Contract machine shops need a small computer-controlled bridge coordinate measuring machine near their machining cells, to check milled and turned parts between batches. Operators on two shifts share it. They load parts in a hurry and sometimes start the wrong program, and air or mains may fail in mid-move. None of this may drop the probe or drive an axis hard into its end. The room is held at 20 ± 2 °C, but oil mist and fine dust get in. One technician must be able to service and realign the machine on site.

Customers keep their M8 work clamps and their motorised indexing probe heads, which have a 14 mm shank. The machine sells in the middle of its market, so cost matters, but not ahead of accuracy.

The maker is an ordinary instrument builder with welding, sheet-metal, turning, milling, grinding, painting and assembly shops. It has regular suppliers of castings, forgings, mouldings, drawn and extruded sections, stone, optics, pneumatics and electronics.

| Target or limit | Value |
|---|---|
| Measuring range, width × depth × height | 505 × 405 × 405 mm |
| Speed of each axis | 300 mm/s |
| Length error, tested to ISO 10360-2 | at most 3 µm + 4 µm per metre |
| Heaviest part | 180 kg |
| Height of part that passes under the bridge | at least 500 mm |
| Probe with extension | 0.3 kg |
| Overall width × depth × height | at most 1,200 × 1,300 × 2,500 mm |
| Mass | at most 600 kg |
| Mains | 230 V single phase, at most 500 W |
| Shop air, if used | 0.5 MPa, at most 60 l/min |
| Yearly volume | 300 |

**Design reasoning**

## What may move, and what it floats on

Over 505 mm the error limit is 3 + 2 = 5 µm. Friction, heat and shifting weight will use that up long before anything breaks, so they decide the layout.

The first choice is whether the part or the bridge moves. A moving table of 600 × 500 × 70 mm granite weighs about 60 kg, and 240 kg with the heaviest part on it. I estimate a moving bridge, complete with carriage and ram, at 63 kg. At 1.11 m/s² that is 266 N against 70 N, so the bridge moves and the part stands still.

The second choice is one leg or two. The carriage with its ram weighs about 19 kg (186 N). On a beam with I = 2.33 million mm⁴, held at one end and reaching out 590 mm, it sags 186 × 590³ / 3EI = 78 µm. With a second leg 700 mm away, 186 × 700³ / 48EI gives 8 µm. I take two legs and drive only the left one.

Ball rails are the cheaper guide. But 10 N of drag under the far leg, about 0.8 m from the driven side, twists the bridge by 8 N m, and the twist reverses with direction. Air pads have no such drag, and the shop has air. All three slides therefore float, on 26 pads.

The table and the Y guide are one lapped granite block, bought in. It rests on three rubber mounts, so a twisted floor cannot twist it. The worst-loaded frame member is the bearer under the single right-hand mount. With the part at the right it carries about 3.2 kN in the middle of 877 mm. On 50 × 50 × 4 mm tube that is 3,200 × 877 / 4 / 10,000 = 70 MPa, fine for S235. Two bolts with a 5 mm gap catch the table if it tips.

## Keeping 150 N out of the measurement

Each axis has a 60 W motor with 0.21 N m, a 5:1 toothed belt and a 30-tooth pulley of 14.3 mm radius. That gives 0.21 × 5 × 0.95 / 0.0143 = 70 N, and 150 N at peak. At 300 mm/s the rated force takes 21 W. A second toothed belt pulls the slide through a 0.8 mm spring leaf, which is stiff along the belt and soft across it. A ball screw would push sideways with every turn of a bent shaft. The belt's stretch does no harm, because a glass scale reads the slide itself.

At rest each strand holds 100 N, so a shaft carries 200 N. With the slide close to the motor, the short strand takes nearly the whole 150 N peak, and the shaft's load rises to about 330 N. It acts 29 mm in front of the nearer bearing. It loads that bearing with 330 × 47 / 18 = 860 N and the 8 mm C45 shaft with about 190 MPa, reversed at every turn; fatigue at its collar has to be worked out. In the other direction that strand goes slack at peak force; whether the belt then keeps its teeth is to be tested.

The Y belt pulls about 450 mm to the left of the moving mass when the carriage is far right. The 68 N m has to be held by pads 360 mm apart, 188 N on each. The guide's left flank is undercut by 25°, and two sprung pads press on it with 420 N each. Each spring gives 381 N sideways and 177 N downward, so it preloads the inner and the top pads together, and the inner pads keep 193 N. These six pads are 63 mm across. I estimate 680 N on the worst one, against about 890 N at which its film would close.

The X carriage surrounds the beam on nine 50 mm pads, and ten 38 mm pads guide the ram. The strand that pulls the ram runs 96 mm behind its axis, and the pad sets are 170 mm apart, so 150 N takes 85 N off pads preloaded with 210 N.

The Y reader hangs on an arm of its own, which the drive never loads.

## Light where it moves

A solid granite beam of 160 × 65 mm would weigh 26 kg; the aluminium section weighs 8.7 kg. Beam and ram are our own extrusions, ground, hard anodised and ground again, since the pads run directly on them. At 300 machines a year an extrusion die pays, and so does a pattern for the driven leg, a closed sand casting. The slim right leg is also an extrusion. Covers are laser-cut and folded sheet, aluminium on the bridge and steel below. Only the Z cover is curved, and it is vacuum formed in ABS.

## A ram that must not fall, and ends that get hit

The ram with head and probe weighs about 38 N. An air cylinder inside it, with 173 mm² on the rod side, balances that at 0.22 MPa. If air or power fails, a 2 N m brake holds 140 N at the belt.

A limit switch trips 2 mm beyond each end of the measuring range. Braking at peak force, Y needs 63 × 0.3² / (2 × 150) = 19 mm of the 35 mm left, X needs 6 of 16, and Z about 2 of 3. On Z that leaves the switch and the amplifier some 3 ms to react, which is to be tested. The stop button cuts the motors and leaves the air on. If the supply fails, a 0.5 l tank keeps the pads afloat while the slides stop: it gives 2 l from 0.4 MPa, and the pads draw about 0.4 l a second.

## Cables, assembly and service

The controller sits in the stand. Its leads and the air hose run through an energy chain to the saddle, up a groove in the driven leg, through a second chain behind the beam, and in an arch to the ram. Flat film bands shield the Y and X slots from falling dust, and the slides pass round them. Mist can still pass above the Y band; a seal there and a filter for the controller's grille aren't in the model yet.

The order is stand, mounts and granite; then saddle and leg, with pads and hoses already hung, slid on from the front. The beam follows with its carriage, then ram, spine and Z drive, then the head and the covers. Dowels locate the leg, the beam and the ram guide. The pad studs that square the machine can be reached when it is finished. The rear cap comes off with four screws and uncovers the air valve, the tank and the Y belt's tensioning screw.

## What holds and what does not

| Target | Verdict |
|---|---|
| Range 505 × 405 × 405 mm | met, with overtravel at every end; all 405 mm of height lie above the table with a 50 mm probe pointing down; see below |
| 300 mm/s | met by force and power; slower near Y's ends |
| Length error | to be tested; 2 °C stretches a 505 mm glass scale by 8 µm, so thermometers at the scales and on the part must correct it |
| 180 kg part | met for the frame; sinking on the mounts to be tested |
| 500 mm under the bridge | met under the beam, about 615 mm; not under the head, see below |
| 0.3 kg probe | met while its centre is within 150 mm of the tilt axis (0.44 of 0.45 N m at rest); in motion to be tested |
| Overall size | met: 1,086 × 1,175 × 2,228 mm over screws, stop button and hose |
| 600 kg | met, 516 kg |
| 500 W | met: a 350 W supply draws about 410 W |
| 60 l/min | met: 26 jets of 0.22 mm pass at most 58 l/min blowing free, and an estimated 25 when the films throttle them |
| M8 clamps, 14 mm shank | met: nine inserts, 14 mm bore |
| Middle price | not costed; due before release |

Two weak spots stay open. The Y scale lies up to 705 mm from the probe, so one arc second of yaw costs 3.4 µm; error mapping removes only the part that repeats. If the rest breaks the limit, a second Y scale is needed on the right. A 500 mm part passes under the beam, but the head, pointing down with a usual probe some 50 mm long, touches no higher than 415 mm and cannot cross anything taller. The buyer must be asked whether that will do; if not, Z needs at least 85 mm more travel, and the bridge taller legs.

That probe also sets the length of the legs. At the bottom of the Z range the ram ends 962 mm above the floor. Less 147 mm of head and 50 mm of probe, the tip is at 765 mm, 10 mm above the table, which leaves room for the 5 mm of overtravel. With legs 40 mm shorter, the lowest 30 mm of the range would drive it into the table. A probe longer than 55 mm can still reach the table, so the controller must keep a lower Z limit for each probe.

After a power cut at full speed the shorted motors stop the bridge in an estimated 50 mm, more than the overtravel; near an end the buffer would have to take up to 2.8 J. The controller's firmware, which the model doesn't show, must therefore hold Y to 150 mm/s within 20 mm of each end of its range, whatever program runs. The stopping distance shrinks with the speed, to 50 × 150 / 300 = 25 mm of the 35 mm left, which is to be tested with the mains cut. Scaled by mass, X takes about 15 of the 16 mm left and Z all 3 of its 3; with the relay's delay both may need slow zones too.

design.py (build123d, millimetres) builds the pieces and their assembly, and ends with product, the parts list, where each made piece names the folder of its shop programs. Its other words: bodies: what moves as one, the first standing still; joins: how the copies of a body hold; joints: a tree, each at 0 in the pose drawn; stops: copies that meet at the end of a range; couples: gears, screws, belts and cables; cables: drawn only; order: each copy with the way it comes from, and how far; show: about six seconds of the product at work; carries: the load of its use; yearly: how many are made in a year; spec: the ratings, loads, sizes and flows of such a product; drives: what moves each axis; tools: tool points with their payload. Part 1 of 5:

FILE: design.py
"""CNC coordinate measuring machine with a moving bridge on air bearings, 505 x 405 x 405 mm."""
import math
from collections import defaultdict
from contextlib import contextmanager
from typing import NamedTuple

from build123d import *


X, Y, Z = Vector(1, 0, 0), Vector(0, 1, 0), Vector(0, 0, 1)
BOTH = (-1, 1)

# ==================================================================== Axes
BRIDGE_Y, RAM_X, RAM_END_Z = 40, 110, 1240
Y_MEASURES, X_MEASURES, Z_MEASURES = (-242.5, 162.5), (-265, 240), (-278, 127)
# Just past each end of the measuring range a limit switch trips; the rest of the overtravel is room to brake before the buffer
TRIP, OVERTRAVEL = 2, (37, 18, 5)
Y_RANGE, X_RANGE, Z_RANGE = [(low - over, high + over) for (low, high), over in zip((Y_MEASURES, X_MEASURES, Z_MEASURES), OVERTRAVEL)]
SWIVEL_RANGE, TILT_RANGE = (-180, 180), (0, 105)

# ==================================================================== Stand
SHEET, THICK_SHEET, BRACKET_SHEET = 1.5, 2, 3
SEAM = 0.2                                            # between flanges at a folded corner
STAND_X, STAND_Y, STAND_Z = (-525, 541), 490, (10, 737)
SHOULDER_X, SHOULDER_Z = -207, 586                    # the panels step down under the Y housing
PANEL_WRAP, PANEL_LIP, SIDE_LIP = 45, 16, 34
REAR_HEM_Z, REAR_HEM_X = 35, 370
TUBE, TUBE_WALL, TUBE_R = 50, 4, 6                    # welded frame
POST_X = (STAND_X[0] + SHEET + TUBE / 2, STAND_X[1] - SHEET - TUBE / 2)
POST_Y, POST_Z = STAND_Y - SHEET - TUBE / 2, (45, 600)
FRAME_MID_X = sum(POST_X) / 2
CROSS_RAIL, SIDE_RAIL = POST_X[1] - POST_X[0] - TUBE, 2 * POST_Y - TUBE
LOW_RAIL_Z, TOP_RAIL_Z = 85, POST_Z[1] - TUBE / 2
BEARER_X, SHELF_RAIL_Y = (-200, 400), 113
POST_HOLE_Z, CROSS_HOLE_X, SIDE_HOLE_Y, TROUGH_HOLE_Y = (130, 520), (-100, 324), 300, 200
SEAT_PLATE, MOUNT_D, MOUNT_H = 10, 50, 20
MOUNTS = [(BEARER_X[0], -270), (BEARER_X[0], 270), (BEARER_X[1], 0)]      # three-point support
ANTI_TIP = [(BEARER_X[1], s * 380) for s in BOTH]
ANTI_TIP_GAP, ANTI_TIP_BOLT = 5, (16, 7.5)            # the heaviest part sinks a corner of the table 3.6 on its mounts
KNEE_X, KNEE_Z, KNEE_BACK_X, KNEE_Y, KNEE_RETURN = (-142, 366), 547, (-111, 335), -391.5, 22
GRILLE_Y = KNEE_Y + SHEET
GRILLE_SLOTS, GRILLE_PITCH, GRILLE_SLOT_W, GRILLE_ROWS = 33, 12, 3, ((30, 190), (200, 360), (370, 530))
CABINET_X, CABINET_Y, CABINET_LAP, CABINET_RETURN = (STAND_X[0] - SHEET, -219), -565, 40, 26
WINDOW_X, WINDOW_Z, WINDOW_LAP, WINDOW_T = (-478, -252), (263, 537), 6, 3
FAN_AT, FAN_SIZE, FAN_DEPTH, FAN_PITCH, FAN_BORE, GUARD_T = (79, 470), 120, 25, 105, 115, 2
PORT_X, PORT_Z, PORT_LAP = (-195, 360), (261, 375), 16        # window of the connector plate
PORT_Y = STAND_Y - SHEET
BRUSH_X, BRUSH_Z, BRUSH_T = (-194, 49), (82, 138), 3
ROUND_SOCKETS, FUSES = [(306, 343), (306, 290)], [(246, 350), (246, 290)]
INLET_AT, START_AT, EARTH_AT = (182, 340), (88, 350), (161, 290)
# D-sub sockets, shell sizes E and A: distance of the screws, and places
D_SOCKETS = {"Signal socket": (25, [(x, 326) for x in (-10, -50, -130, -170)]), "Wide socket": (33.3, [(-90, 334)])}
D_CUTOUTS = {"Signal socket": (20.5, 11.4), "Wide socket": (28.8, 11.4)}      # IEC 60807-3, mounted from behind: the plug's shell enters the plate
SHELF_X, SHELF_Y, SHELF_Z = (-470, 400), (88, 486), LOW_RAIL_Z + TUBE / 2 + THICK_SHEET    # controller shelf
SUPPLY_AT, SUPPLY_SIZE = (240, 290), (215, 115, 30)
BOARD_AT, BOARD_SIZE, BOARD_HOLES, BOARD_LIFT = (-70, 290), (240, 160, 1.6), (113, 146), 12
PLUGS = {"supply": (110, -22), "safety relay": (74, -69), "head power": (94, -69), "fan": (24, -72), "motor trunk": (-18, -69),
         "Y power": (-82, -69), "Y signals": (-107, 0), "signal trunk": (-107, 38), "head": (-36, 71),
         "joystick": (92, 71), "probe": (72, 71), **{f"port {i + 1}": (x, 71) for i, x in enumerate((52, 22, -16, -58, -76))}}
SAFETY_AT, SAFETY_SIZE = (90, 195), (45, 76, 111)
HEAD_UNIT_AT, HEAD_UNIT_SIZE = (-330, 290), (180, 260, 88)

# ==================================================================== Granite table with the Y guide
TABLE_RIGHT, TABLE_Y, TABLE_Z = 504, 470, (POST_Z[1] + SEAT_PLATE + MOUNT_H, 755)
RAIL_X, RAIL_TOP, RAIL_W, RAIL_H, DOVETAIL = -295, 800, 95, 75, 25        # section of the guide
GROOVE_X = -240
INSERT_GROOVES, INSERT_GROOVE = (-10, -20), 3
TABLE_LEFT = RAIL_X - RAIL_W + RAIL_H * math.tan(math.radians(DOVETAIL))
INSERT_CENTRE, INSERT_PITCH, INSERT_D, INSERT_L, GLUE_GAP = (120, -140), 225, 16, 28, 0.1

# ==================================================================== Y housing
HOUSING_X, HOUSING_Y, HOUSING_Z, HOUSING_T = (-541, -218), 561, (605, 858), THICK_SHEET
CAP_SEAM_Y, SLOT_X, STRIP_Z = 442, (-383, -241), 758
BULKHEAD_FLANGE_Y, BULKHEAD_HOLE, GROMMET_D = 424, (-450, 650), 12
AIR_INLET, AIR_OUTLET, LEAD_HOLE = (-420, 526), (-492, 632), (-448, 742)       # grommets of the rear cap and the rear bulkhead
TANK_D, TANK_L, TANK_AXIS, TANK_PORT = 70, 150, 41, 8
BAND_T, Y_BAND_X, Y_BAND_Y, Y_BAND_Z = 0.5, (-393, -237), 468, 840             # the band is wider than the slot above it
ANCHOR_Y, ANCHOR_H = (456, 464), 12
ANCHOR_LUG_X, ANCHOR_LUG_W, BAND_NOTCH = 44, 12, (14, 15)
STOP_BUTTON_AT, AIR_UNIT_AT = (-385, 780), (-440, -30)
TROUGH_W, TROUGH_H, TROUGH_Y = 74, 45, (-330, 300)            # guides the Y energy chain

# ==================================================================== Air bearings
FILM, PAD_GAP = 0.05, 2                               # air film drawn thicker than it runs
# Diameter, height, and depth of the grooves. They are about as shallow as the film of 6 to 12 microns:
# deeper ones would store air behind the jet, and the pad would hammer.
PAD_SIZES = {"Large pad": (63, 16, 0.015), "Pad": (50, 16, 0.012), "Small pad": (38, 13, 0.01)}
BALL_D, BALL_SEAT, GALLERY_Z, GALLERY_D = 8, 1.8, 5.5, 4.2
JET_D, JET_FEED, JET_SEAT, JET_RECESS = 0.22, 2, (3, 2.8), 0.05       # 26 jets pass about 25 l/min at 0.4 MPa
AIR_GROOVE, AIR_RING = 1, 0.7                         # spreads the pressure over this share of a pad's diameter
KEEPER_R, KEEPER_ANGLE, KEEPER_PLAY = 14, 135, 0.5
KEEPER = (4, 10, 3, 7)                                # shoulder screw: across and length of the shoulder, then of the thread
STUD_D, STUD_PITCH, STUD_L, STUD_NECK, STUD_SLOT = 12, 1, 19, 2, (2, 2)
COLLAR_HEX, COLLAR_H, LEVELLING_L, SPANNER_GAP, STUD_LOCK = 13, 3, 15, 3, (6, 16)
# Discs DIN 2093 A 8 x 4.2 x 0.4, each stack 3 high when free: layers in series, discs to a layer, height as pressed, newtons
STACKS = {"Disc springs": (5, 1, 2.25, 210), "X disc springs": (3, 2, 2.7, 294), "Y disc springs": (3, 2, 2.55, 420)}
STACK_Z, STACK_H, STACK_BORE = 3.4, STACKS["Disc springs"][2], 8.2
PRELOAD_NOSE, LIP_Z, LIP_T, LIP_ROLL = 0.5, (-2, -1.3), 0.4, 0.3
BARB_L, INLET_DEPTH, INLET_FLAT, GALLERY_PAST = 9, 6, 0.5, 1.5
MANIFOLD, OUTLET_PITCH, OUTLET_L, PORT_L, PLUG_DEPTH = (90, 20, 14), 14, 8, 6, 7

# ==================================================================== Saddle and driven leg, about the guide's inner top edge
SADDLE = Pos(RAIL_X, BRIDGE_Y, RAIL_TOP)
WALL, GAP = 12, PAD_SIZES["Pad"][1] + PAD_GAP
SADDLE_L, SADDLE_LEFT, DECK_TOP, CHEEK_DROP, SLANT_CHEEK, NUT_SEAT = 404, -126, 37, 54, 58, 38
RIB_X, RIB_W, RIB_L, RIB_TOP, CABLE_GAP = (-77, 43), 16, 320, 60, 44
WEB_X, CRANK_Z, END_TOP, LEG_SCREW_SEAT = ((-112, -100), (60, 70)), (43, 54), 50, (11, 49)      # the ribs are cranked round the dust band
Y_PAD_Y, TOP_PAD_X, INNER_PAD_Z, SLANT_PAD_S = 180, -36, -35, 41
Y_MANIFOLD_X, HOSE_HOLE, SADDLE_HOSE_Y = -42, 9, (0, 38, 50)
Y_ARM_W, Y_STOP_Z, READER_ARM_W, READER_ARM_Y, Y_SCALE_Z = 40, 664, 20, -70, 708
ARM_SEAT, ARM_T, ARM_KNEE_Z = 64, 16, -83
LEG_X, LEG_Z, LEG_HALF = (-84, 54), (RIB_TOP, 598), (170, 62)
LEG_DRAFT, LEG_STOCK, LEG_WALL, LEG_WEB, LEG_EDGE_R = 1.2, 5.5, 7, 10, 6
LEG_POCKETS, POCKET_DRAFT, POCKET_R, CABLE_GROOVE = ((84, 242), (248, 406), (412, 570)), 1.5, 14, 20
CORE_WINDOW = (32, 100)
LEG_COVER_X, LEG_COVER_EDGE = (-97, -87.5), 32
COVER_NOTCH, COVER_NOTCHES = (5, 100), (75, 440)      # in its rear edge, to prise it off by
RATING_PLATE = (103, 66, 0.8)

# ==================================================================== Beam, about its underside over the middle of the legs
BEAM_Z = 1410
BEAM = Pos(0, BRIDGE_Y, BEAM_Z)
BEAM_X, BEAM_Y, BEAM_H, BEAM_WALL = (-360, 503), (-60, 100), 65, 8         # its rear face lies under the hoods
OUTRIGGER_T, OUTRIGGER_Y, OUTRIGGER_STEP_Y = 12, (-58, 277), 136
LEFT_OUTRIGGER_X, RIGHT_OUTRIGGER_X = (BEAM_X[0], -240, -205), (501, 433, 400)
SLIM_X, SLIM_W, SLIM_D, SLIM_WALL, SLIM_PORT = 460.5, 55, 100, 4, (19.5, 33)
SLIM_Z = (TABLE_Z[1] - BEAM_Z + GAP + SPANNER_GAP + WALL, -OUTRIGGER_T)
SLIM_PAD_Y, SLIM_HOSE_Y, HOSE_WAY = -10, 38, 8
HOOD_X, HOOD_SEAM_X, HOOD_Y, HOOD_TOP, HOOD_SKIRT, HOOD_LIP = (-432, 523), -238, (BEAM_Y[0], 280), 166.5, -28, 131
HOOD_RAIL_X, HOOD_RAIL_Y, HOOD_RAIL, HOOD_POST_Y = (-335, 505), -25, (30, 5), (-44, 269)
LEFT_SLANT, RIGHT_SLANT = (80, 31), (13, 37)          # height of the knee, angle from the vertical
X_BAND_X, X_BAND_Z, BAND_LAP = (-310, 505), (80, 137), 10
TRAY_X, TRAY_Y, TRAY_FLANGE, TRAY_Z = (-240, 430), (OUTRIGGER_STEP_Y, OUTRIGGER_Y[1]), 16, -33
GUARD_X, GUARD_Y = (-377, -338), (66, OUTRIGGER_Y[1])
X_SCALE_Y, X_SWITCH_Y, X_STOP_Y = 30, 34, 160

# ==================================================================== Carriage, on the beam's frame at the ram
CARRIAGE = Pos(RAM_X, BRIDGE_Y, BEAM_Z)
SLIDER_L, SLIDER_KEEL_L, KEEL_TOP = 220, 100, 2       # the keel is short, to pass between the legs
SLIDER_FRONT, SLIDER_BACK, SLIDER_TOP = BEAM_Y[0] - GAP - WALL, BEAM_Y[1] + GAP + WALL, BEAM_H + GAP + WALL
STEP_Y, STEP_Z, STEP_T = -56, 77, 10                  # the dust band passes through this step
NECK, REAR_HOSE_X, REAR_HOSE_Y, DOG_W = (84, (-78, 8)), (22, 46), 110, 12       # cable and hose ways
X_PAD_X, TOP_PAD_Y, KEEL_PAD_Y, NUT_HOLE = 92, (-19, 74), (-14, 74), 38
RAM_W, RAM_L, RAM_WALL, RAM_PORT, RAM_CORNER = 55, 730, 4, 22.5, 10
GUIDE_WALL, GUIDE_Z, EAR_X = 10, (-15, 240), 65
GUIDE_W = RAM_W + 2 * (PAD_SIZES["Small pad"][1] + PAD_GAP + GUIDE_WALL)
RAM_Y = SLIDER_FRONT - GUIDE_W / 2
RAM = Pos(RAM_X, BRIDGE_Y + RAM_Y, RAM_END_Z)
Z_PAD_Z, FRONT_PAD_OFFSET = (28, 198), (8, 20)
Z_MANIFOLD_Z, HOSE_WINDOW, HOSE_WINDOW_Y = 105, (72, 14), (-175, -111)
Z_READER_Z, Z_SCALE_Y, READER_WAY = 140, RAM_Y + 23.5, (-36, 108)
SPINE_W, SPINE_T, SPINE_D, SPINE_Z = 80, 8, 28, (135, 803)
SPINE_BACK = SLIDER_FRONT + SPINE_T
CAP_T, CAP_TONGUE_Y, CAP_ARM_W, CAP_DOG_X = 12, -94, 24, (14, 36)
Z_STOP_X, Z_SWITCH_X, JACK_NOTCH = 4, 29, ((-31, -5), -84.5)
CYLINDER_D, CYLINDER_BORE, CYLINDER_L, CYLINDER_NOSE, ROD_D, ROD_Z = 20, 16, 450, 16, 6, (252, 760)
HANGER_HEX, HANGER_NECK, HANGER_L, HANGER_ENDS = 10, 3, 53, (20, 8)
LEAD_X, PORT_OFFSET, LEAD_WAY, PLUG_WAY = 17, 15, 7, 13
SHELL_HALF, SHELL_FLAT, SHELL_Y, SHELL_Z, SHELL_T = 81, 29, (-223, -188, -106), (-32, 818), 3
SHELL_DRAFT, SHELL_NOSE_Z, SHELL_R, RAM_NOTCH = 3, (-1, 799), 6, 62
FASCIA_W, FASCIA_Z, FASCIA_HOLE, SHELL_POST_X = 56, (15, 787), 9, 16
BACK_COVER_Y, BACK_COVER_Z, VENT, VENT_Z = 44.5, 175, (74, 5), (231, 273)
TOP_VENT_Y = (-5, 10, 25)                             # outlet for the warm air of the Z drive
WING_X, WING_Y, WING_Z, WING_SLOPE = (82, 145), (-111.5, -63), (2, 160), 9

# ==================================================================== Head, about the ram's end
ADAPTER_W, ADAPTER_H, ADAPTER_R, SHANK_D, SHANK_PLAY, KNOB_Z = 58, 46, 5, 14, 0.04, (-10, -36)
HEAD_D, SWIVEL_Z, WRIST_Z, WRIST_R, WRIST_W, TIP_Z = 62, -80, -116, 29.5, 24, -160
SOCKET_X, HEAD_PLUG, PLUG_THREAD, LEAD_SLOT = -38, (12, 22), (9, 0.5, 5), (8, 16)

# ==================================================================== Belt drives
# In a drive's frame x runs to the return pulley, z along the shaft, and the wall lies at y = -DRIVE_STAND.
DRIVE_STAND, BRACKET_Z, EAR_T, MOTOR_ARM_T, TENSION = 50, (-49, -27), 13, 6, 4
DRIVE_BOSS, DRIVE_EARS, RETURN_BOSS, RETURN_EARS, MOTOR_ARM_R = 29, 46, 18, 42, 24
BEARING_D, BEARING_W, BEARING_FLANGE, BEARING_INNER = 22, 7, (25, 1.5), 12.5
BEARING_SEAT = BEARING_D - 0.01                       # K7
SHAFT_D, SHAFT_END, SHAFT_TAILS, COLLAR, FLAT_DEPTH = 8, 14, (-54, -69), (11, 2), 0.5
SHAFT_SEAT, SHAFT_STUB = SHAFT_D + 0.004, SHAFT_D - 0.02                  # k5 in the bearings, f7 in the pulleys
CLIP_D, CLIP_T, CLIP_PLAY = 6, 0.7, 0.05
CENTRES, REDUCTION_Z = 64.6, -19
MOTOR_D, MOTOR_L, MOTOR_PILOT, MOTOR_PCD, MOTOR_SHAFT = 42, 88, 22, 32, 5
BRAKE_D, BRAKE_L, BRAKE_PCD, BRAKE_HUB_D, BRAKE_HUB_Z = 56, 32, 48, 16, (-68, -51.4)
BRAKE_WASHER_T = 3
BRAKE_FACE = BRACKET_Z[0] - BRAKE_WASHER_T
MAIN_TEETH, MAIN_PITCH, MAIN_LAND, MAIN_BACK, MAIN_W = 30, 3, 0.38, 0.8, 9            # HTD 3M
WHEEL_TEETH, PINION_TEETH, FINE_PITCH, FINE_LAND, FINE_BACK, FINE_W = 80, 16, 3, 0.38, 0.9, 6       # 3GT
FINE_GROOVE, WHEEL_FLANGE, PINION_FLANGE = (2, 1.15), 80, 18
WHEEL_RELIEF = WHEEL_FLANGE + 8                       # in the spine's flange, round the Z drive's wheel
MAIN_R = MAIN_TEETH * MAIN_PITCH / math.tau
HUB_Z, WHEEL_HUB_Z, PINION_HUB_Z = 10, -10.5, -11.5   # where the set screws sit
SHAFT_FLATS = ((WHEEL_HUB_Z - 4, SHAFT_END), SHAFT_TAILS[::-1])
LEAF_T, LEAF_X, LEAF_W, CLAMP_X, CLAMP_L, CLAMP_HOLES, JAW_T, JAW_GROOVE = 0.8, (-6, 48), 24, 38, 21, 8, 5, (2, 1.2)
LEAF_SEAT = MAIN_R + MAIN_BACK + LEAF_T               # from the shafts to the face that carries the leaf
Y_PULLEYS, Y_BELT_Z = (-350, 400), 700
X_PULLEYS, X_BELT_Y = (-302, 460), 155
Z_PULLEYS, Z_BELT_X = (262, 766), -56
X_ARM_W, X_ARM_Z = 28, 4

# ==================================================================== Stops, scales and cable fittings
STOP_W, STOP_T, STOP_HOLES, BUFFER, BUFFER_STUD = 40, 16, 14, 20, (6, 12)
HIGH_STOP, LOW_STOP = (34, 22.5), (22, 12)            # height, and height of the buffer's axis
SWITCH_X, SWITCH_W, SWITCH_H, SWITCH_GAP = (-7, 23), 18, 10, 1        # the slide's dog passes over the switch, and can't strike it
SCALE_W, SCALE_T, SCALE_SPARE, READER, READER_GAP = 7, 1.2, 20, (36, 13, 13), 0.8
READER_TOP = SCALE_T + READER_GAP + READER[2]
BOX, LOOP_CLAMP, LANES, CHAIN_SIDE = (60, 50, 25), (66, 24, 14), (-15, -5, 5, 15), (26, 12)
Y_LOOP_X, Y_LOOP_CLAMP_Y, X_LOOP_Y, X_LOOP_CLAMP_X = POST_X[0], -55, 225, -55
DOWEL_D, LUG_T, LUG_L, NUT_M4 = 5, 0.8, 16, (7, 3.2)
DOWEL_SLOT = (DOWEL_D + 0.02, 1)                      # width and stretch of the slot for a pair's second dowel

# ==================================================================== Screws
PITCH = {3: 0.5, 4: 0.7, 5: 0.8, 6: 1, 8: 1.25, 12: 1.75}
CLEARANCE = {3: 3.4, 4: 4.5, 5: 5.5, 6: 6.6, 8: 9}
PANEL_CLEARANCE = {3: 3.8, 4: 5.3, 6: 7.5}            # takes up the tolerance of welds and bends
COUNTERBORE = {3: 6.5, 4: 8, 5: 10, 6: 12, 8: 15}
DRILL_POINT = 118
CAP_HEAD = {3: (5.5, 3, 2.5), 4: (7, 4, 3), 5: (8.5, 5, 4), 6: (10, 6, 5), 8: (13, 8, 6)}    # ISO 4762: across, high, key
BUTTON_HEAD = {3: (5.7, 1.65, 2), 4: (7.6, 2.2, 2.5), 6: (10.5, 3.3, 4)}                      # ISO 7380
CLINCH_NUT, CLINCH_SHANK = {3: (6.3, 1.5, 4.2), 4: (7.9, 2, 5.4)}, 0.9                        # across, high, hole
STANDOFF = {4: (7, 6, 10, 8), 6: (10, 10, 12, 10)}                                            # across, stud, socket, its screw


# ==================================================================== Features
def about(size, centre=0):
    return centre - size / 2, centre + size / 2


def grown(span, by):
    return span[0] - by, span[1] + by


def tan(angle):
    return math.tan(math.radians(angle))


def seat(at, way=Z, across=None):
    """A place whose z axis looks along `way`."""
    return Plane(origin=at, z_dir=way, x_dir=across).location


def point(place, *at):
    return (place * Pos(*at)).position


def heading(place, way=Z):
    return point(place, *way) - place.position


def grid(across, along, z=0, centre=(0, 0)):
    return [(x, y, z) for x in about(across, centre[0]) for y in about(along, centre[1])]


def block(x, y, z, mode=Mode.ADD):
    with Locations((min(x), min(y), min(z))):
        Box(*[max(span) - min(span) for span in (x, y, z)], align=Align.MIN, mode=mode)


def rods(seats, d, span, mode=Mode.ADD):
    with Locations(*[place * Pos(0, 0, sum(span) / 2) for place in seats]):
        Cylinder(d / 2, max(span) - min(span), mode=mode)


def rod(d, span, at=(0, 0, 0), way=Z, mode=Mode.ADD):
    rods([seat(at, way)], d, span, mode)


def bores(seats, d, span):
    rods(seats, d, span, Mode.SUBTRACT)


def bore(d, span, at=(0, 0, 0), way=Z):
    bores([seat(at, way)], d, span)


def outline(corners):
    """A polygon; a third number rounds that corner."""
    with BuildSketch() as sketch:
        Polygon(*[corner[:2] for corner in corners], align=None)
        for u, v, radius in (corner for corner in corners if len(corner) == 3):
            fillet(sketch.vertices().sort_by_distance((u, v, 0))[0], radius)
    return sketch.sketch


def rectangle(u, v, r=0):
    return [(u[i], v[j], r) if r else (u[i], v[j]) for i, j in ((0, 0), (1, 0), (1, 1), (0, 1))]


def prism(axis, corners, span, mode=Mode.ADD):
    """Extrudes an outline along "x" (y, z), "y" (x, z), "z" (x, y) or the normal of a plane."""
    plane, way = {"x": (Plane.YZ, X), "y": (Plane.XZ, Y), "z": (Plane.XY, Z)}[axis] if isinstance(axis, str) else (axis, axis.z_dir)
    extrude(Pos(way * min(span)) * plane.location * outline(corners), max(span) - min(span), dir=way, mode=mode)


def turned(corners, mode=Mode.ADD):
    """Revolves an outline of (radius, z) about z."""
    revolve(Plane.XZ.location * outline(corners), Axis.Z, mode=mode)


def hexagon(across, span, mode=Mode.ADD):
    radius = across / math.sqrt(3)
    prism("z", [(radius * math.cos(i * math.pi / 3), radius * math.sin(i * math.pi / 3)) for i in range(6)], span, mode)


def slots(seats, d, stretch, span):
    """Slots that lie along each seat's x."""
    with BuildSketch() as sketch:
        SlotCenterToCenter(stretch, d)
    for place in seats:
        extrude(place * Pos(0, 0, min(span)) * sketch.sketch, max(span) - min(span), mode=Mode.SUBTRACT)


def hole_and_slot(dowels, span):
    """Takes a pair of dowels: the first in a reamed hole, the second in a slot that points at it."""
    first, second = dowels
    bores([first], DOWEL_D, span)
    slots([seat(second.position, heading(second), second.position - first.position)], *DOWEL_SLOT, span)


def folded(axis, line, t, span, ears=0, base=1):
    """Sheet bent along `line`, its outside at the first bend, with an inside radius of one thickness.

    Ears lengthen each leg but the base, so that it closes the corner with its neighbour.
    """
    line = [Vector(*corner) for corner in line]
    legs = [(b - a).normalized() for a, b in zip(line, line[1:])]
    turns = [a.cross(b).Z for a, b in zip(legs, legs[1:])]
    inward = [Z.cross(leg) * math.copysign(t, turns[0]) for leg in legs]
    face, back, setbacks = [tuple(line[0])[:2]], [tuple(line[0] + inward[0])[:2]], [0]
    for corner, turn, a, b in zip(line[1:], turns, inward, inward[1:]):
        radii = (2 * t, t) if turn * turns[0] > 0 else (t, 2 * t)
        mitre = corner + (a + b) / (1 + a.dot(b) / t**2)
        face.append((corner.X, corner.Y, radii[0]))
        back.append((mitre.X, mitre.Y, radii[1]))
        setbacks.append(radii[0] * tan(a.get_angle(b) / 2))
    prism(axis, face + [tuple(line[-1])[:2], tuple(line[-1] + inward[-1])[:2]] + back[::-1], span)
    for i, (leg, start, end) in enumerate(zip(legs, setbacks, setbacks[1:] + [0])):
        if ears and i != base:
            a, b = line[i] + leg * start, line[i + 1] - leg * end
            prism(axis, [tuple(corner)[:2] for corner in (a, b, b + inward[i], a + inward[i])], grown(sorted(span), ears))


def thread(place, d, span, male=False, pitch=None):
    return {"male": male, "d": d, "pitch": pitch or PITCH[d], "from": list(point(place, 0, 0, span[0])), "to": list(point(place, 0, 0, span[1]))}


class Screws(NamedTuple):
    """A pattern of screws, shared by the pieces that it joins. Seats lie under the heads; grip is what they pass through."""
    name: str
    d: int
    length: float
    grip: float
    seats: list
    clearance: dict = CLEARANCE

    def at(self, *frames):
        return self._replace(seats=[frame * place for frame in frames for place in self.seats])

    def clear(self, sunk=0):
        bores(self.seats, self.clearance[self.d], (-self.grip - 0.5, 0.5))
        if sunk:
            bores(self.seats, COUNTERBORE[self.d], (0, sunk))

    def span(self, through=0):
        return -self.grip, -(self.grip + through if through else math.ceil(self.length + 3.5 * PITCH[self.d]))

    def tap(self, through=0):
        """Tapped holes: blind, or through a wall of that thickness."""
        start, end = self.span(through and through + 0.5)
        bores(self.seats, self.d, (start + 0.5, end))

    def clinch(self, sheet):
        """Holes for clinch nuts."""
        bores(self.seats, CLINCH_NUT[self.d][2], (-self.grip - sheet - 0.5, 0.5 - self.grip))

    def behind(self, sheet):
        """Where nuts sit, on the far side of a sheet."""
        return [place * seat((0, 0, -self.grip - sheet), -Z) for place in self.seats]

    def threads(self, through=0):
        return [thread(place, self.d, self.span(through)) for place in self.seats]


def cap_screws(d, length, grip, points, way, across=None):
    return Screws(f"Cap screw M{d}x{length}", d, length, grip, [seat(at, way, across) for at in points])


def button_screws(d, length, grip, points, way):
    return Screws(f"Button screw M{d}x{length}", d, length, grip, [seat(at, way) for at in points])


def panel_screws(d, length, grip, points, way):
    return button_screws(d, length, grip, points, way)._replace(clearance=PANEL_CLEARANCE)


def standoffs(d, height, points, way):
    return Screws(f"Standoff M{d}x{height}", d, STANDOFF[d][1], 0, [seat(at, way) for at in points])


def screws_on(posts, sheet=SHEET):
    """The screws that hold a cover on these standoffs."""
    height = float(posts.name.split("x")[1])
    return panel_screws(posts.d, STANDOFF[posts.d][3], sheet, [(0, 0, height + sheet)], Z).at(*posts.seats)


class Bearing(NamedTuple):
    """An air pad at a point of its guide; `way` leads off the guide, `inlet` is where its hose comes from, `stack` preloads it."""
    pad: str
    at: tuple
    way: Vector
    inlet: Vector
    stack: str = ""
    wall: float = WALL
    lift: float = 0

    def place(self, z=0):
        return seat(self.at, self.way, self.inlet) * Pos(0, 0, z)

    @property
    def back(self):
        return FILM + PAD_SIZES[self.pad][1]

    @property
    def wall_span(self):
        gap = PAD_SIZES[self.pad][1] + PAD_GAP + self.lift
        return gap, gap + self.wall

    @property
    def ball(self):
        return self.place(self.back - BALL_SEAT + BALL_D / 2)

    @property
    def keeper(self):
        return self.place(self.back) * KEEPER_AT

    @property
    def barb(self):
        return self.place(FILM + GALLERY_Z) * seat((PAD_SIZES[self.pad][0] / 2 - INLET_FLAT, 0, 0), X, Y)


KEEPER_AT = Rot(0, 0, KEEPER_ANGLE) * Pos(KEEPER_R, 0, 0)


def stud_holes(bearings):
    """For each pad's stud, and for the keeper screw that hangs it loosely on the wall and stops it turning."""
    for bearing in bearings:
        bores([bearing.place()], STUD_D, grown(bearing.wall_span, 1))
        bores([bearing.keeper], CLEARANCE[KEEPER[0]], (0, KEEPER[1]))
        bores([bearing.keeper], COUNTERBORE[KEEPER[0]], (KEEPER[1] - KEEPER_PLAY, bearing.wall_span[1] - bearing.back + 1))


def stud_threads(bearings):
    return [thread(bearing.place(), STUD_D, bearing.wall_span[::-1], pitch=STUD_PITCH) for bearing in bearings]


# ==================================================================== Layout: pads, drives, stops and screw patterns
SLANT = Rot(0, -DOVETAIL, 0)
SLANT_OUT = heading(SLANT, -X)


def on_slant(down, out, y=0):
    """A point beside the guide's dovetail face, from its top edge."""
    return point(Pos(-RAIL_W, y, 0) * SLANT, -out, 0, -down)


Y_BEARINGS = [bearing for s in BOTH for bearing in (
    Bearing("Large pad", (TOP_PAD_X, s * Y_PAD_Y, 0), Z, -s * Y),
    Bearing("Large pad", (0, s * Y_PAD_Y, INNER_PAD_Z), X, -s * Y),
    Bearing("Large pad", tuple(on_slant(SLANT_PAD_S, 0, s * Y_PAD_Y)), SLANT_OUT, -s * Y, "Y disc springs"))]
SLIM_BEARING = Bearing("Pad", (SLIM_X, SLIM_PAD_Y, TABLE_Z[1] - BEAM_Z), Z, Y, lift=SPANNER_GAP)
STUD_LOCK_AT = seat(point(SLIM_BEARING.place(sum(SLIM_BEARING.wall_span) / 2), 0, 0, 0) + X * STUD_D / 2, X)
# Three fixed pads, spread over the beam's top, carry the carriage and hold its roll; two sprung ones pull it down from below.
X_BEARINGS = [Bearing("Pad", (0, TOP_PAD_Y[1], BEAM_H), Z, X),
              *[Bearing("Pad", (0, y, 0), -Z, inlet, "X disc springs") for y, inlet in zip(KEEL_PAD_Y, (-Y, -X))]] + [
    bearing for s in BOTH for bearing in (
        Bearing("Pad", (s * X_PAD_X, TOP_PAD_Y[0], BEAM_H), Z, -s * X),
        Bearing("Pad", (s * X_PAD_X, BEAM_Y[0], BEAM_H / 2), -Y, -s * X),
        Bearing("Pad", (s * X_PAD_X, BEAM_Y[1], BEAM_H / 2), Y, -s * X, "X disc springs"))]
# The fixed pads, whose studs square the ram, lie in front and on the left, where the Z cover opens on them.
Z_BEARINGS = [bearing for s, z in zip((1, -1), Z_PAD_Z) for bearing in (
    Bearing("Small pad", (s * FRONT_PAD_OFFSET[0], RAM_Y - RAM_W / 2, z + s * FRONT_PAD_OFFSET[1]), -Y, s * Z, wall=GUIDE_WALL),
    Bearing("Small pad", (-s * FRONT_PAD_OFFSET[0], RAM_Y - RAM_W / 2, z - s * FRONT_PAD_OFFSET[1]), -Y, s * Vector(-0.6, 0, 0.8), wall=GUIDE_WALL),
    Bearing("Small pad", (-RAM_W / 2, RAM_Y, z), -X, s * Z, wall=GUIDE_WALL),
    Bearing("Small pad", (RAM_W / 2, RAM_Y, z), X, s * Z, "Disc springs", GUIDE_WALL),
    Bearing("Small pad", (0, RAM_Y + RAM_W / 2, z), Y, s * Z, "Disc springs", GUIDE_WALL))]
REAR_Z_PADS = [bearing.place() for bearing in Z_BEARINGS if bearing.way == Y]

# Drives and belt clamps, each in the frame of the link that carries it.
Y_DRIVE = seat((TABLE_LEFT - DRIVE_STAND, Y_PULLEYS[0], Y_BELT_Z), Z, Y)
X_DRIVE = seat((X_PULLEYS[0], X_BELT_Y, DRIVE_STAND), -Y, X)
Z_DRIVE = seat((Z_BELT_X, SPINE_BACK + DRIVE_STAND, Z_PULLEYS[0]), -X, Z)
Y_SPAN, X_SPAN, Z_SPAN = [abs(b - a) for a, b in (Y_PULLEYS, X_PULLEYS, Z_PULLEYS)]
Y_CLAMP = seat((TABLE_LEFT - DRIVE_STAND - RAIL_X, Y_ARM_W / 2 - 10, Y_BELT_Z - RAIL_TOP), Z, Y)
X_CLAMP = seat((0, X_BELT_Y, DRIVE_STAND), -Y, X)
Z_CLAMP = seat((Z_BELT_X, SPINE_BACK + DRIVE_STAND - RAM_Y, RAM_L + CAP_T / 2), -X, Z)
MOTOR_SEAT = Pos(-CENTRES, 0, BRACKET_Z[1] - MOTOR_ARM_T)
DRIVE_SCREWS = cap_screws(5, 20, EAR_T, [(s * 37.5, EAR_T - DRIVE_STAND, -41) for s in BOTH], Y)
RETURN_SCREWS = cap_screws(5, 20, EAR_T, [(s * 29.5, EAR_T - DRIVE_STAND, sum(BRACKET_Z) / 2) for s in BOTH], Y, X)
JACK_SCREW = seat((RETURN_EARS, EAR_T / 2 - DRIVE_STAND, sum(BRACKET_Z) / 2), X)     # bears on a screw's shank and tightens the belt
MOTOR_SCREWS = cap_screws(3, 10, MOTOR_ARM_T, grid(MOTOR_PCD / math.sqrt(2), MOTOR_PCD / math.sqrt(2), MOTOR_ARM_T), Z, X)
BRAKE_SCREWS = cap_screws(3, 40, BRAKE_L + BRAKE_WASHER_T, [point(Rot(0, 0, a), 0, BRAKE_PCD / 2, BRAKE_FACE - BRAKE_L) for a in (0, 120, 240)], -Z)
LEAF_SCREWS = cap_screws(3, 8, LEAF_T, [(0, LEAF_T - LEAF_SEAT, s * CLAMP_HOLES) for s in BOTH], Y)
JAW_Y = MAIN_LAND - MAIN_R
JAW_SCREWS = cap_screws(3, 10, JAW_Y + JAW_T + LEAF_SEAT, [(CLAMP_X, JAW_Y + JAW_T, s * CLAMP_HOLES) for s in BOTH], Y)


def wall_screws(drive, span):
    return [DRIVE_SCREWS.at(drive), RETURN_SCREWS.at(drive * Pos(span, 0, 0))]


# A stop's frame: z off the face that it stands on, its buffer along -y.
CAP_Z = RAM_END_Z - BEAM_Z + RAM_L
Y_STOPS = [seat((TABLE_LEFT, BRIDGE_Y + end + s * (Y_ARM_W / 2 + BUFFER), Y_STOP_Z), -X, s * Z) for s, end in zip(BOTH, Y_RANGE)]
X_STOPS = [seat((RAM_X + end + s * (X_ARM_W / 2 + BUFFER), X_STOP_Y, 0), Z, -s * Y) for s, end in zip(BOTH, X_RANGE)]
Z_STOPS = [seat((Z_STOP_X, SLIDER_FRONT, CAP_Z + CAP_T / 2 + end + s * (CAP_T / 2 + BUFFER)), -Y, s * X) for s, end in zip(BOTH, Z_RANGE)]
HIGH_STOP_SCREWS = cap_screws(4, 30, 23, [(s * STOP_HOLES, STOP_T / 2, 23) for s in BOTH], Z)
LOW_STOP_SCREWS = cap_screws(4, 20, 13, [(s * STOP_HOLES, STOP_T / 2, 13) for s in BOTH], Z)

# A limit switch's frame: on the face that it stands on, under its sensing spot, x toward its lead.
Y_SWITCHES = [seat((TABLE_LEFT, BRIDGE_Y + end + s * (Y_ARM_W / 2 + TRIP), Y_STOP_Z), -X, s * Y) for s, end in zip(BOTH, Y_MEASURES)]
X_SWITCHES = [seat((RAM_X + end + s * (SLIDER_L / 2 + TRIP), X_SWITCH_Y, BEAM_H), Z, s * X) for s, end in zip(BOTH, X_MEASURES)]
Z_SWITCHES = [seat((Z_SWITCH_X, SLIDER_FRONT, CAP_Z + CAP_T / 2 + end + s * (CAP_T / 2 + TRIP)), -Y, -s * Z) for s, end in zip(BOTH, Z_MEASURES)]
SWITCH_SCREWS = cap_screws(3, 12, 6.5, [(17, s * 5, 6.5) for s in BOTH], Z)
DOG = SWITCH_H + SWITCH_GAP

# A reader's frame lies on the face that carries its scale, x along the scale.
Y_READER = seat((TABLE_LEFT - RAIL_X, READER_ARM_Y, Y_SCALE_Z - RAIL_TOP), -X, Y)
X_READER = seat((0, X_SCALE_Y, 0), -Z, X)
Z_READER = seat((-RAM_W / 2, Z_SCALE_Y, Z_READER_Z), -X, -Z)


def reader_screws(reader, length, grip):
    return cap_screws(3, length, grip, [(s * 6, 0, READER_TOP + grip) for s in BOTH], Z).at(reader)


Y_READER_SCREWS = reader_screws(Y_READER, 20, 14)
X_READER_SCREWS = reader_screws(X_READER, 20, GAP + WALL - READER_TOP)
Z_READER_SCREWS = reader_screws(Z_READER, 16, GUIDE_WALL)

Y_MANIFOLD = seat((Y_MANIFOLD_X, 0, GAP), -Z, X)
X_MANIFOLD = seat((0, X_SWITCH_Y, SLIDER_TOP), Z, X)
Z_MANIFOLD = seat((GUIDE_W / 2, RAM_Y, Z_MANIFOLD_Z), X, Z)
OUTLETS = {(i, s): seat((i * OUTLET_PITCH, s * (MANIFOLD[1] / 2 + OUTLET_L), MANIFOLD[2] / 2), s * Y) for i in range(-2, 3) for s in BOTH}
END_PORTS = {s: seat((s * (MANIFOLD[0] / 2 + PORT_L), 0, MANIFOLD[2] / 2), s * X) for s in BOTH}
MANIFOLD_SCREWS = cap_screws(4, 16, 9, [(s * 38, 0, 9) for s in BOTH], Z)

Y_BOX = seat((-490, TABLE_Y, 715), -Y, X)
X_BOX = seat((-300, 250, 0), Z, X)
Z_BOX = seat((0, SPINE_BACK, 370), Y, Z)
BOX_SCREWS = cap_screws(4, 8, 3, [(s * 35, 0, 3) for s in BOTH], Z)
VALVE, PRESSURE_SWITCH = [seat((AIR_INLET[0], TABLE_Y + THICK_SHEET, z), Y, X) for z in (700, 775)]
TANK = seat((AIR_OUTLET[0], TABLE_Y + THICK_SHEET, 745), Y, Z)
REGULATOR = seat((SPINE_W / 2, -72, 440), X, Z)
VALVE_SCREWS = cap_screws(3, 25, 18, [(s * 17.5, 9, 18) for s in BOTH], Z)
PRESSURE_SCREWS = cap_screws(3, 25, 18, [(s * 11, s * 11, 18) for s in BOTH], Z)
TANK_SCREWS = cap_screws(4, 8, 3, [(s * 84, s * 12, 3) for s in BOTH], Z)
REGULATOR_SCREWS = cap_screws(3, 30, 24, [(s * 15, 0, 24) for s in BOTH], Z)

LOOP_SCREWS = cap_screws(3, 20, LOOP_CLAMP[2] + BRACKET_SHEET, [(s * 29, 0, LOOP_CLAMP[2]) for s in BOTH], Z)
TROUGH_CLAMP = Pos(Y_LOOP_X, 20, POST_Z[1] + SHEET)
SADDLE_CLAMP = seat((Y_LOOP_X - RAIL_X, Y_LOOP_CLAMP_Y, DECK_TOP), -Z, X)
TRAY_CLAMP = seat((30, X_LOOP_Y, TRAY_Z + SHEET), Z, Y)
SLIDER_CLAMP = seat((X_LOOP_CLAMP_X, X_LOOP_Y, SLIDER_TOP + BRACKET_SHEET), Z, Y)

# Stand
FRONT_SCREWS = panel_screws(4, 8, SHEET, [(POST_X[0], -STAND_Y, z) for z in POST_HOLE_Z], -Y)
REAR_SCREWS = panel_screws(4, 8, SHEET, [(POST_X[0], STAND_Y, z) for z in POST_HOLE_Z], Y)
WRAP_SCREWS = {s: panel_screws(4, 8, SHEET, [(STAND_X[1], s * POST_Y, z) for z in POST_HOLE_Z], X) for s in BOTH}
SIDE_SCREWS = {s: panel_screws(4, 8, SHEET, [(x, y, z) for y in about(2 * SIDE_HOLE_Y) for z in (LOW_RAIL_Z, TOP_RAIL_Z)], s * X)
               for s, x in zip(BOTH, STAND_X)}
GRILLE_LOW_SCREWS = panel_screws(4, 8, SHEET + THICK_SHEET, [(x, KNEE_Y, LOW_RAIL_Z) for x in CROSS_HOLE_X], -Y)
GRILLE_TOP_SCREWS = panel_screws(4, 6, SHEET, [(x, KNEE_Y, POST_HOLE_Z[1]) for x in CROSS_HOLE_X], -Y)
CABINET_SCREWS = panel_screws(4, 8, 2 * SHEET, [(CABINET_X[0], -POST_Y, z) for z in POST_HOLE_Z], -X)
CABINET_BACK_SCREWS = panel_screws(3, 6, SHEET, [(CABINET_X[1] - 15, SHEET - STAND_Y, z) for z in (150, 450)], Y)
PORT_SCREWS = panel_screws(4, 6, SHEET, [(x, STAND_Y, z) for x in (PORT_X[0], sum(PORT_X) / 2, PORT_X[1]) for z in grown(PORT_Z, PORT_LAP / 2)], Y)
BRUSH_SCREWS = button_screws(3, 6, BRUSH_T, [(x, STAND_Y + BRUSH_T, 125) for x in grown(BRUSH_X, -6)], Y)
FAN = seat((FAN_AT[0], STAND_Y, FAN_AT[1]), Y, X)
FAN_SCREWS = cap_screws(4, 35, GUARD_T + SHEET + FAN_DEPTH, grid(FAN_PITCH, FAN_PITCH, GUARD_T), Z)


def on_ports(*points):
    return [seat((x, PORT_Y, z), Y, -X) for x, z in points]


D_SOCKET_SCREWS = {name: button_screws(3, 6, THICK_SHEET, [(x, 0, 0) for x in about(pitch)], Z) for name, (pitch, _) in D_SOCKETS.items()}
INLET_SCREWS = button_screws(3, 8, 3, [(x, 0, 3) for x in about(40)], Z)
EARTH_SCREW = button_screws(4, 14, THICK_SHEET, [(0, 0, 0)], Z).at(*on_ports(EARTH_AT))
# On the earth stud: washer, the inlet's lug under a nut of its own, then the lugs of supply and frame under a second nut.
EARTH_STACK = [EARTH_SCREW.seats[0] * seat((0, 0, -THICK_SHEET - lugs * LUG_T - nuts * NUT_M4[1]), -Z, X) * Rot(0, 0, angle)
               for lugs, nuts, angle in ((0, 0, 0), (1, 0, 180), (2, 0, 0), (2, 1, 0), (3, 1, 90), (4, 1, 0))]
FRAME_EARTH = seat((CROSS_HOLE_X[1], POST_Y - TUBE / 2, TOP_RAIL_Z), -Y, -Z)
FRAME_EARTH_SCREW = button_screws(4, 8, 2 * LUG_T, [(0, 0, 2 * LUG_T)], Z)
SHELF_SCREWS = panel_screws(4, 8, THICK_SHEET, [(x, y, SHELF_Z) for x in CROSS_HOLE_X for y in (SHELF_RAIL_Y, POST_Y)], Z)
SUPPLY_SCREWS = button_screws(4, 5, THICK_SHEET, grid(150, 50, -THICK_SHEET), -Z)
HEAD_UNIT_SCREWS = button_screws(4, 6, THICK_SHEET, grid(150, 200, -THICK_SHEET), -Z)
SAFETY_SCREWS = button_screws(4, 8, 3, [(0, s * 43, 3) for s in BOTH], Z)
BOARD_POSTS = [(i * BOARD_HOLES[0], y) for i in (-1, 0, 1) for y in about(BOARD_HOLES[1])]
SPACER_SCREWS = button_screws(3, 6, THICK_SHEET, [(*at, -THICK_SHEET) for at in BOARD_POSTS], -Z)
BOARD_SCREWS = button_screws(3, 6, BOARD_SIZE[2], [(*at, BOARD_SIZE[2]) for at in BOARD_POSTS], Z)
SUPPLY, HEAD_UNIT, SAFETY, BOARD_FEET = [Pos(*at, SHELF_Z) for at in (SUPPLY_AT, HEAD_UNIT_AT, SAFETY_AT, BOARD_AT)]
BOARD = BOARD_FEET * Pos(0, 0, BOARD_LIFT)
INSERTS = [Pos(INSERT_CENTRE[0] + i * INSERT_PITCH, INSERT_CENTRE[1] + j * INSERT_PITCH, TABLE_Z[1]) for i in (-1, 0, 1) for j in (-1, 0, 1)]

# Y housing; -1 is its front end
BULKHEAD_SCREWS = {s: cap_screws(6, 16, THICK_SHEET, [(x, s * (TABLE_Y + THICK_SHEET), z) for x, z in ((-330, 660), (-250, 660), (-335, 770))], s * Y)
                   for s in BOTH}
COVER_SCREW_Y, CAP_SCREW_Y, HOUSING_SCREW_Z = 432, 455, (640, 820)
SIDE_COVER_SCREWS = {s: panel_screws(4, 8, HOUSING_T, [(HOUSING_X[0], s * COVER_SCREW_Y, z) for z in HOUSING_SCREW_Z], -X) for s in BOTH}
STRIP_SCREWS = {s: panel_screws(4, 8, HOUSING_T, [(HOUSING_X[1], s * COVER_SCREW_Y, z) for z in (772, 806)], X) for s in BOTH}
CAP_SIDE_SCREWS = {s: panel_screws(4, 8, HOUSING_T, [(HOUSING_X[0], s * CAP_SCREW_Y, z) for z in HOUSING_SCREW_Z], -X) for s in BOTH}
CAP_TOP_SCREWS = {s: panel_screws(4, 8, HOUSING_T, [(x, s * CAP_SCREW_Y, HOUSING_Z[1]) for x in grown(SLOT_X, -38)], Z) for s in BOTH}
# A band anchor's frame: under the middle of the band's end, y toward its bulkhead.
ANCHORS = {s: seat((sum(Y_BAND_X) / 2, s * sum(ANCHOR_Y) / 2, Y_BAND_Z - BAND_T), Z, s * X) for s in BOTH}
ANCHOR_T, ANCHOR_REACH = ANCHOR_Y[1] - ANCHOR_Y[0], TABLE_Y + THICK_SHEET - sum(ANCHOR_Y) / 2
BAND_SCREWS = button_screws(3, 6, BAND_T, [(x, 0, BAND_T) for x in (-66, -22, 22, 66)], Z)
TENSION_SCREWS = cap_screws(4, 16, ANCHOR_REACH - ANCHOR_T / 2, [(s * ANCHOR_LUG_X, ANCHOR_REACH, 0) for s in BOTH], Y)
BULKHEAD_NUTS = {s: [SIDE_COVER_SCREWS[s], STRIP_SCREWS[s], CAP_SIDE_SCREWS[s], CAP_TOP_SCREWS[s]] for s in BOTH}
BULKHEAD_NUTS[1] += [BOX_SCREWS.at(Y_BOX), VALVE_SCREWS.at(VALVE), PRESSURE_SCREWS.at(PRESSURE_SWITCH), TANK_SCREWS.at(TANK)]
GROMMETS = {s: [seat((x, s * TABLE_Y, z), s * Y) for x, z in holes] for s, holes in zip(BOTH, ([BULKHEAD_HOLE], [AIR_OUTLET, LEAD_HOLE]))}
CAP_GROMMET = seat((*AIR_INLET, HOUSING_Z[0] + HOUSING_T), -Z)
STOP_BUTTON = seat((STOP_BUTTON_AT[0], -HOUSING_Y, STOP_BUTTON_AT[1]), -Y)
AIR_UNIT = Pos(*AIR_UNIT_AT, HOUSING_Z[1])
AIR_UNIT_SCREWS = button_screws(4, 8, HOUSING_T, [(0, s * 32, -HOUSING_T) for s in BOTH], -Z)
TROUGH_SCREWS = panel_screws(4, 8, SHEET, [(Y_LOOP_X, s * TROUGH_HOLE_Y, POST_Z[1] + SHEET) for s in BOTH], Z)

# Saddle and driven leg
LEG_SCREWS = cap_screws(6, 25, RIB_TOP - LEG_SCREW_SEAT[1], [(x, s * 130, LEG_SCREW_SEAT[1]) for x in RIB_X for s in BOTH], -Z)
LEG_DOWELS, LEG_DOWEL_DEPTH = [Pos(RIB_X[1], s * 90, RIB_TOP - 8) for s in BOTH], 11
Y_ARM_SCREWS, READER_ARM_SCREWS = [cap_screws(5, 25, ARM_T, [on_slant(down, GAP + WALL + ARM_T, y) for down in (8, 48) for y in rows], SLANT_OUT)
                                   for rows in (about(Y_ARM_W - 16), [READER_ARM_Y])]
Y_LOOP_ARM_SCREWS = cap_screws(4, 10, BRACKET_SHEET, [(SADDLE_LEFT + 6.5, y, DECK_TOP + BRACKET_SHEET) for y in (-61, -36)], Z)
LEG_LEAN = math.degrees(math.atan2(LEG_HALF[0] - LEG_HALF[1], LEG_Z[1] - LEG_Z[0]))


def leg_half(z):
    return LEG_HALF[0] - (z - LEG_Z[0]) * tan(LEG_LEAN)


def leg_flank(s):
    """The leg's front (-1) or rear flank, from the foot of its rim: x level, z out of the casting."""
    way = heading(Rot(s * LEG_LEAN, 0, 0) * Rot(0, 0, -s * LEG_DRAFT), s * Y)
    return Plane(origin=(LEG_X[0], s * LEG_HALF[0], LEG_Z[0]), x_dir=s * way.cross(Z), z_dir=way)


LEG_COVER_SCREWS = panel_screws(4, 8, SHEET, [(100, 0, SHEET)], Z).at(*[leg_flank(s).location * Pos(0, -s * up, 0) for s in BOTH for up in (110, 480)])
BEAM_FROM_SADDLE = SADDLE.inverse() * BEAM

# Beam
LEFT_BEAM_SCREWS = cap_screws(8, 35, BEAM_WALL + OUTRIGGER_T, [(x, s * 40, BEAM_WALL) for x in (-345, -300) for s in BOTH], Z)

# These come from below: the front pads run over this end of the beam's top.
RIGHT_BEAM_SCREWS = cap_screws(5, 12, 5, [(x, y, -5) for x, y in ((494, -42), (494, 0), (494, 80), (443, 80))], -Z)
BEAM_DOWELS = [Pos(-322, s * 40, BEAM_WALL - 30) for s in BOTH]
SLIM_TOP_SCREWS = cap_screws(5, 16, 6, grid(2 * SLIM_PORT[0], 2 * SLIM_PORT[1], SLIM_Z[1] + 6, (SLIM_X, 0)), Z)
SLIM_FOOT_SCREWS = cap_screws(5, 16, 6, grid(2 * SLIM_PORT[0], 2 * SLIM_PORT[1], SLIM_Z[0] - 6, (SLIM_X, 0)), -Z)
LEFT_HOOD_POSTS = standoffs(6, 165, [(-350, 120, 0), (-248, HOOD_POST_Y[1], 0)], Z)
MAIN_HOOD_POSTS = standoffs(6, 165, [(x, HOOD_POST_Y[1], 0) for x in (-216, 492)], Z)
RAIL_POSTS = standoffs(6, 95, [(x, HOOD_POST_Y[0], BEAM_H) for x in grown(HOOD_RAIL_X, -8)], Z)
RAIL_POST_SCREWS = panel_screws(6, 16, SHEET + HOOD_RAIL[1], [(x, HOOD_POST_Y[0], HOOD_TOP) for x in grown(HOOD_RAIL_X, -8)], Z)
LEFT_RAIL_SCREWS, MAIN_RAIL_SCREWS = [panel_screws(4, 6, SHEET, [(x, HOOD_POST_Y[0], HOOD_TOP) for x in row], Z) for row in ((-252,), (-224, 16, 256))]
HOOD_RAIL_AT = seat((0, HOOD_RAIL_Y, HOOD_TOP - SHEET), -Z, X)
TRAY_SCREWS = panel_screws(4, 8, SHEET, [(x, y, -OUTRIGGER_T - SHEET) for x in grown(TRAY_X, -8) for y in grown(TRAY_Y, -6)], -Z)
GUARD_SCREWS = panel_screws(4, 8, SHEET, [(BEAM_X[0] + 10, y, -OUTRIGGER_T - SHEET) for y in grown(GUARD_Y, -14)], -Z)

# Carriage
GUIDE_SCREWS = cap_screws(5, 20, WALL, [(s * 58.5, SLIDER_FRONT - WALL, z) for s in BOTH for z in (9, 61)], -Y)
GUIDE_DOWELS = [seat((s * 58.5, SLIDER_FRONT + 8, 35), -Y) for s in BOTH]
X_ARM_SCREWS = cap_screws(4, 30, 22, [(s * 7, SLIDER_BACK + 22, X_ARM_Z + 14) for s in BOTH], Y)
X_LOOP_ARM_SCREWS = cap_screws(4, 10, BRACKET_SHEET, [(-72, y, SLIDER_TOP + BRACKET_SHEET) for y in (88, 123)], Z)
SPINE_SCREWS = cap_screws(5, 16, SPINE_T, [(s * 26, SPINE_BACK, z) for s in BOTH for z in (146, 200)], Y)
TOP_PLATE_SCREWS = cap_screws(4, 16, SPINE_T, [(s * (SPINE_W - SPINE_T) / 2, y, SPINE_Z[1] + SPINE_T) for s in BOTH for y in (-85, -68)], Z)
WING_POSTS = {s: standoffs(4, 20, [(s * 97, SLIDER_FRONT, z) for z in (14, 58)], -Y) for s in BOTH}
SHELL_LOW_POSTS = standoffs(4, 25, [(s * SHELL_POST_X, RAM_Y - GUIDE_W / 2, 110) for s in BOTH], -Y)
SHELL_TOP_POSTS = standoffs(4, 130, [(s * SHELL_POST_X, SLIDER_FRONT, 770) for s in BOTH], -Y)
SHELL_SCREWS = Screws("Fascia screw", 4, 8, SHELL_T, screws_on(SHELL_LOW_POSTS, SHELL_T).seats + screws_on(SHELL_TOP_POSTS, SHELL_T).seats,
                      PANEL_CLEARANCE)
BACK_COVER_POSTS = standoffs(4, 125, [(s * 18, SPINE_BACK, z) for s in BOTH for z in (430, 690)], Y)

# Ram
RAM_CAP_SCREWS = cap_screws(4, 16, 7, grid(2 * RAM_PORT, 2 * RAM_PORT, RAM_L + 7), Z)
ADAPTER_SCREWS = cap_screws(4, 40, 30, grid(2 * RAM_PORT, 2 * RAM_PORT, -30), -Z)
KNOBS = [seat((SHANK_D / 2, 0, z), X) for z in KNOB_Z]
HEAD_SOCKET = Pos(SOCKET_X, 0, -ADAPTER_H)


# ==================================================================== Made pieces: stand
def square_tube(axis, span):
    prism(axis, rectangle(about(TUBE), about(TUBE), TUBE_R), span)
    inside = about(TUBE - 2 * TUBE_WALL)
    prism(axis, rectangle(inside, inside, TUBE_R - TUBE_WALL), span, Mode.SUBTRACT)


def tube_holes(points, way):
    """M4 holes through one wall; they also vent the welded tube."""
    bores([seat(at, way) for at in points], 4, (TUBE / 2 - TUBE_WALL - 1, TUBE / 2))


def make_post():
    with BuildPart() as post:
        square_tube("z", POST_Z)
        for way in (X, -Y):
            tube_holes([(0, 0, z) for z in POST_HOLE_Z], way)
    return post.part


def make_cross_rail():
    with BuildPart() as rail:
        square_tube("x", about(CROSS_RAIL))
        for way in (Z, -Y):
            tube_holes([(x - FRAME_MID_X, 0, 0) for x in CROSS_HOLE_X], way)
    return rail.part


def make_side_rail():
    with BuildPart() as rail:
        square_tube("y", about(SIDE_RAIL))
        tube_holes([(0, s * SIDE_HOLE_Y, 0) for s in BOTH], X)
        tube_holes([(0, s * TROUGH_HOLE_Y, 0) for s in BOTH], Z)
    return rail.part


def make_seat_plate():
    with BuildPart() as plate:
        prism("z", rectangle(about(TUBE), about(TUBE), TUBE_R), (0, SEAT_PLATE))
        bore(12, (0, SEAT_PLATE))
    return plate.part


def end_panel(s, bottom):
    """What the front (-1) and rear panel share: the wrap round the right post and the lip at the table."""
    y, right, top = s * STAND_Y, STAND_X[1], STAND_Z[1]
    folded("z", [(right - 20, y), (right, y), (right, y - s * PANEL_WRAP)], SHEET, (STAND_Z[0], top - 2 * SHEET), SHEET - SEAM, 0)
    block((right - SHEET, right), (y - s * 2 * SHEET, y - s * PANEL_WRAP), (0, STAND_Z[0]), Mode.SUBTRACT)
    folded("x", [(y, top - 20), (y, top), (y - s * PANEL_LIP, top)], SHEET, (SHOULDER_X, right - 2 * SHEET))
    prism("y", [(STAND_X[0], SHOULDER_Z), (SHOULDER_X, SHOULDER_Z, 3), (SHOULDER_X, top - 2 * SHEET), (right - 2 * SHEET, top - 2 * SHEET),
                (right - 2 * SHEET, STAND_Z[0]), *bottom], (y, y - s * SHEET))
    WRAP_SCREWS[s].clear()


def make_front_panel():
    left, right = grown(KNEE_X, 4)                    # reliefs above the cheeks
    with BuildPart() as panel:
        end_panel(-1, [(right, STAND_Z[0]), (right, KNEE_Z), (left, KNEE_Z), (left, STAND_Z[0]), (STAND_X[0], STAND_Z[0])])
        for s, front, back in zip(BOTH, KNEE_X, KNEE_BACK_X):
            cheek = [(front + s * 20, -STAND_Y), (front, -STAND_Y), (back, KNEE_Y), (back - s * KNEE_RETURN, KNEE_Y)]
            folded("z", cheek, SHEET, (STAND_Z[0], KNEE_Z - 3.5))
        for screws in (FRONT_SCREWS, CABINET_BACK_SCREWS, GRILLE_TOP_SCREWS, GRILLE_LOW_SCREWS):
            screws.clear()
    return panel.part


def make_rear_panel():
    through = (STAND_Y - SHEET, STAND_Y)
    with BuildPart() as panel:
        end_panel(1, [(REAR_HEM_X, STAND_Z[0]), (REAR_HEM_X, REAR_HEM_Z), (STAND_X[0], REAR_HEM_Z)])
        prism("y", rectangle(PORT_X, PORT_Z, 3), through, Mode.SUBTRACT)
        prism("y", rectangle(grown(BRUSH_X, -12), grown(BRUSH_Z, -6), 3), through, Mode.SUBTRACT)
        bores([FAN], FAN_BORE, (-SHEET, 0))
        for screws in (REAR_SCREWS, PORT_SCREWS, FAN_SCREWS.at(FAN)):
            screws.clear()
        BRUSH_SCREWS.clinch(SHEET)
    return panel.part
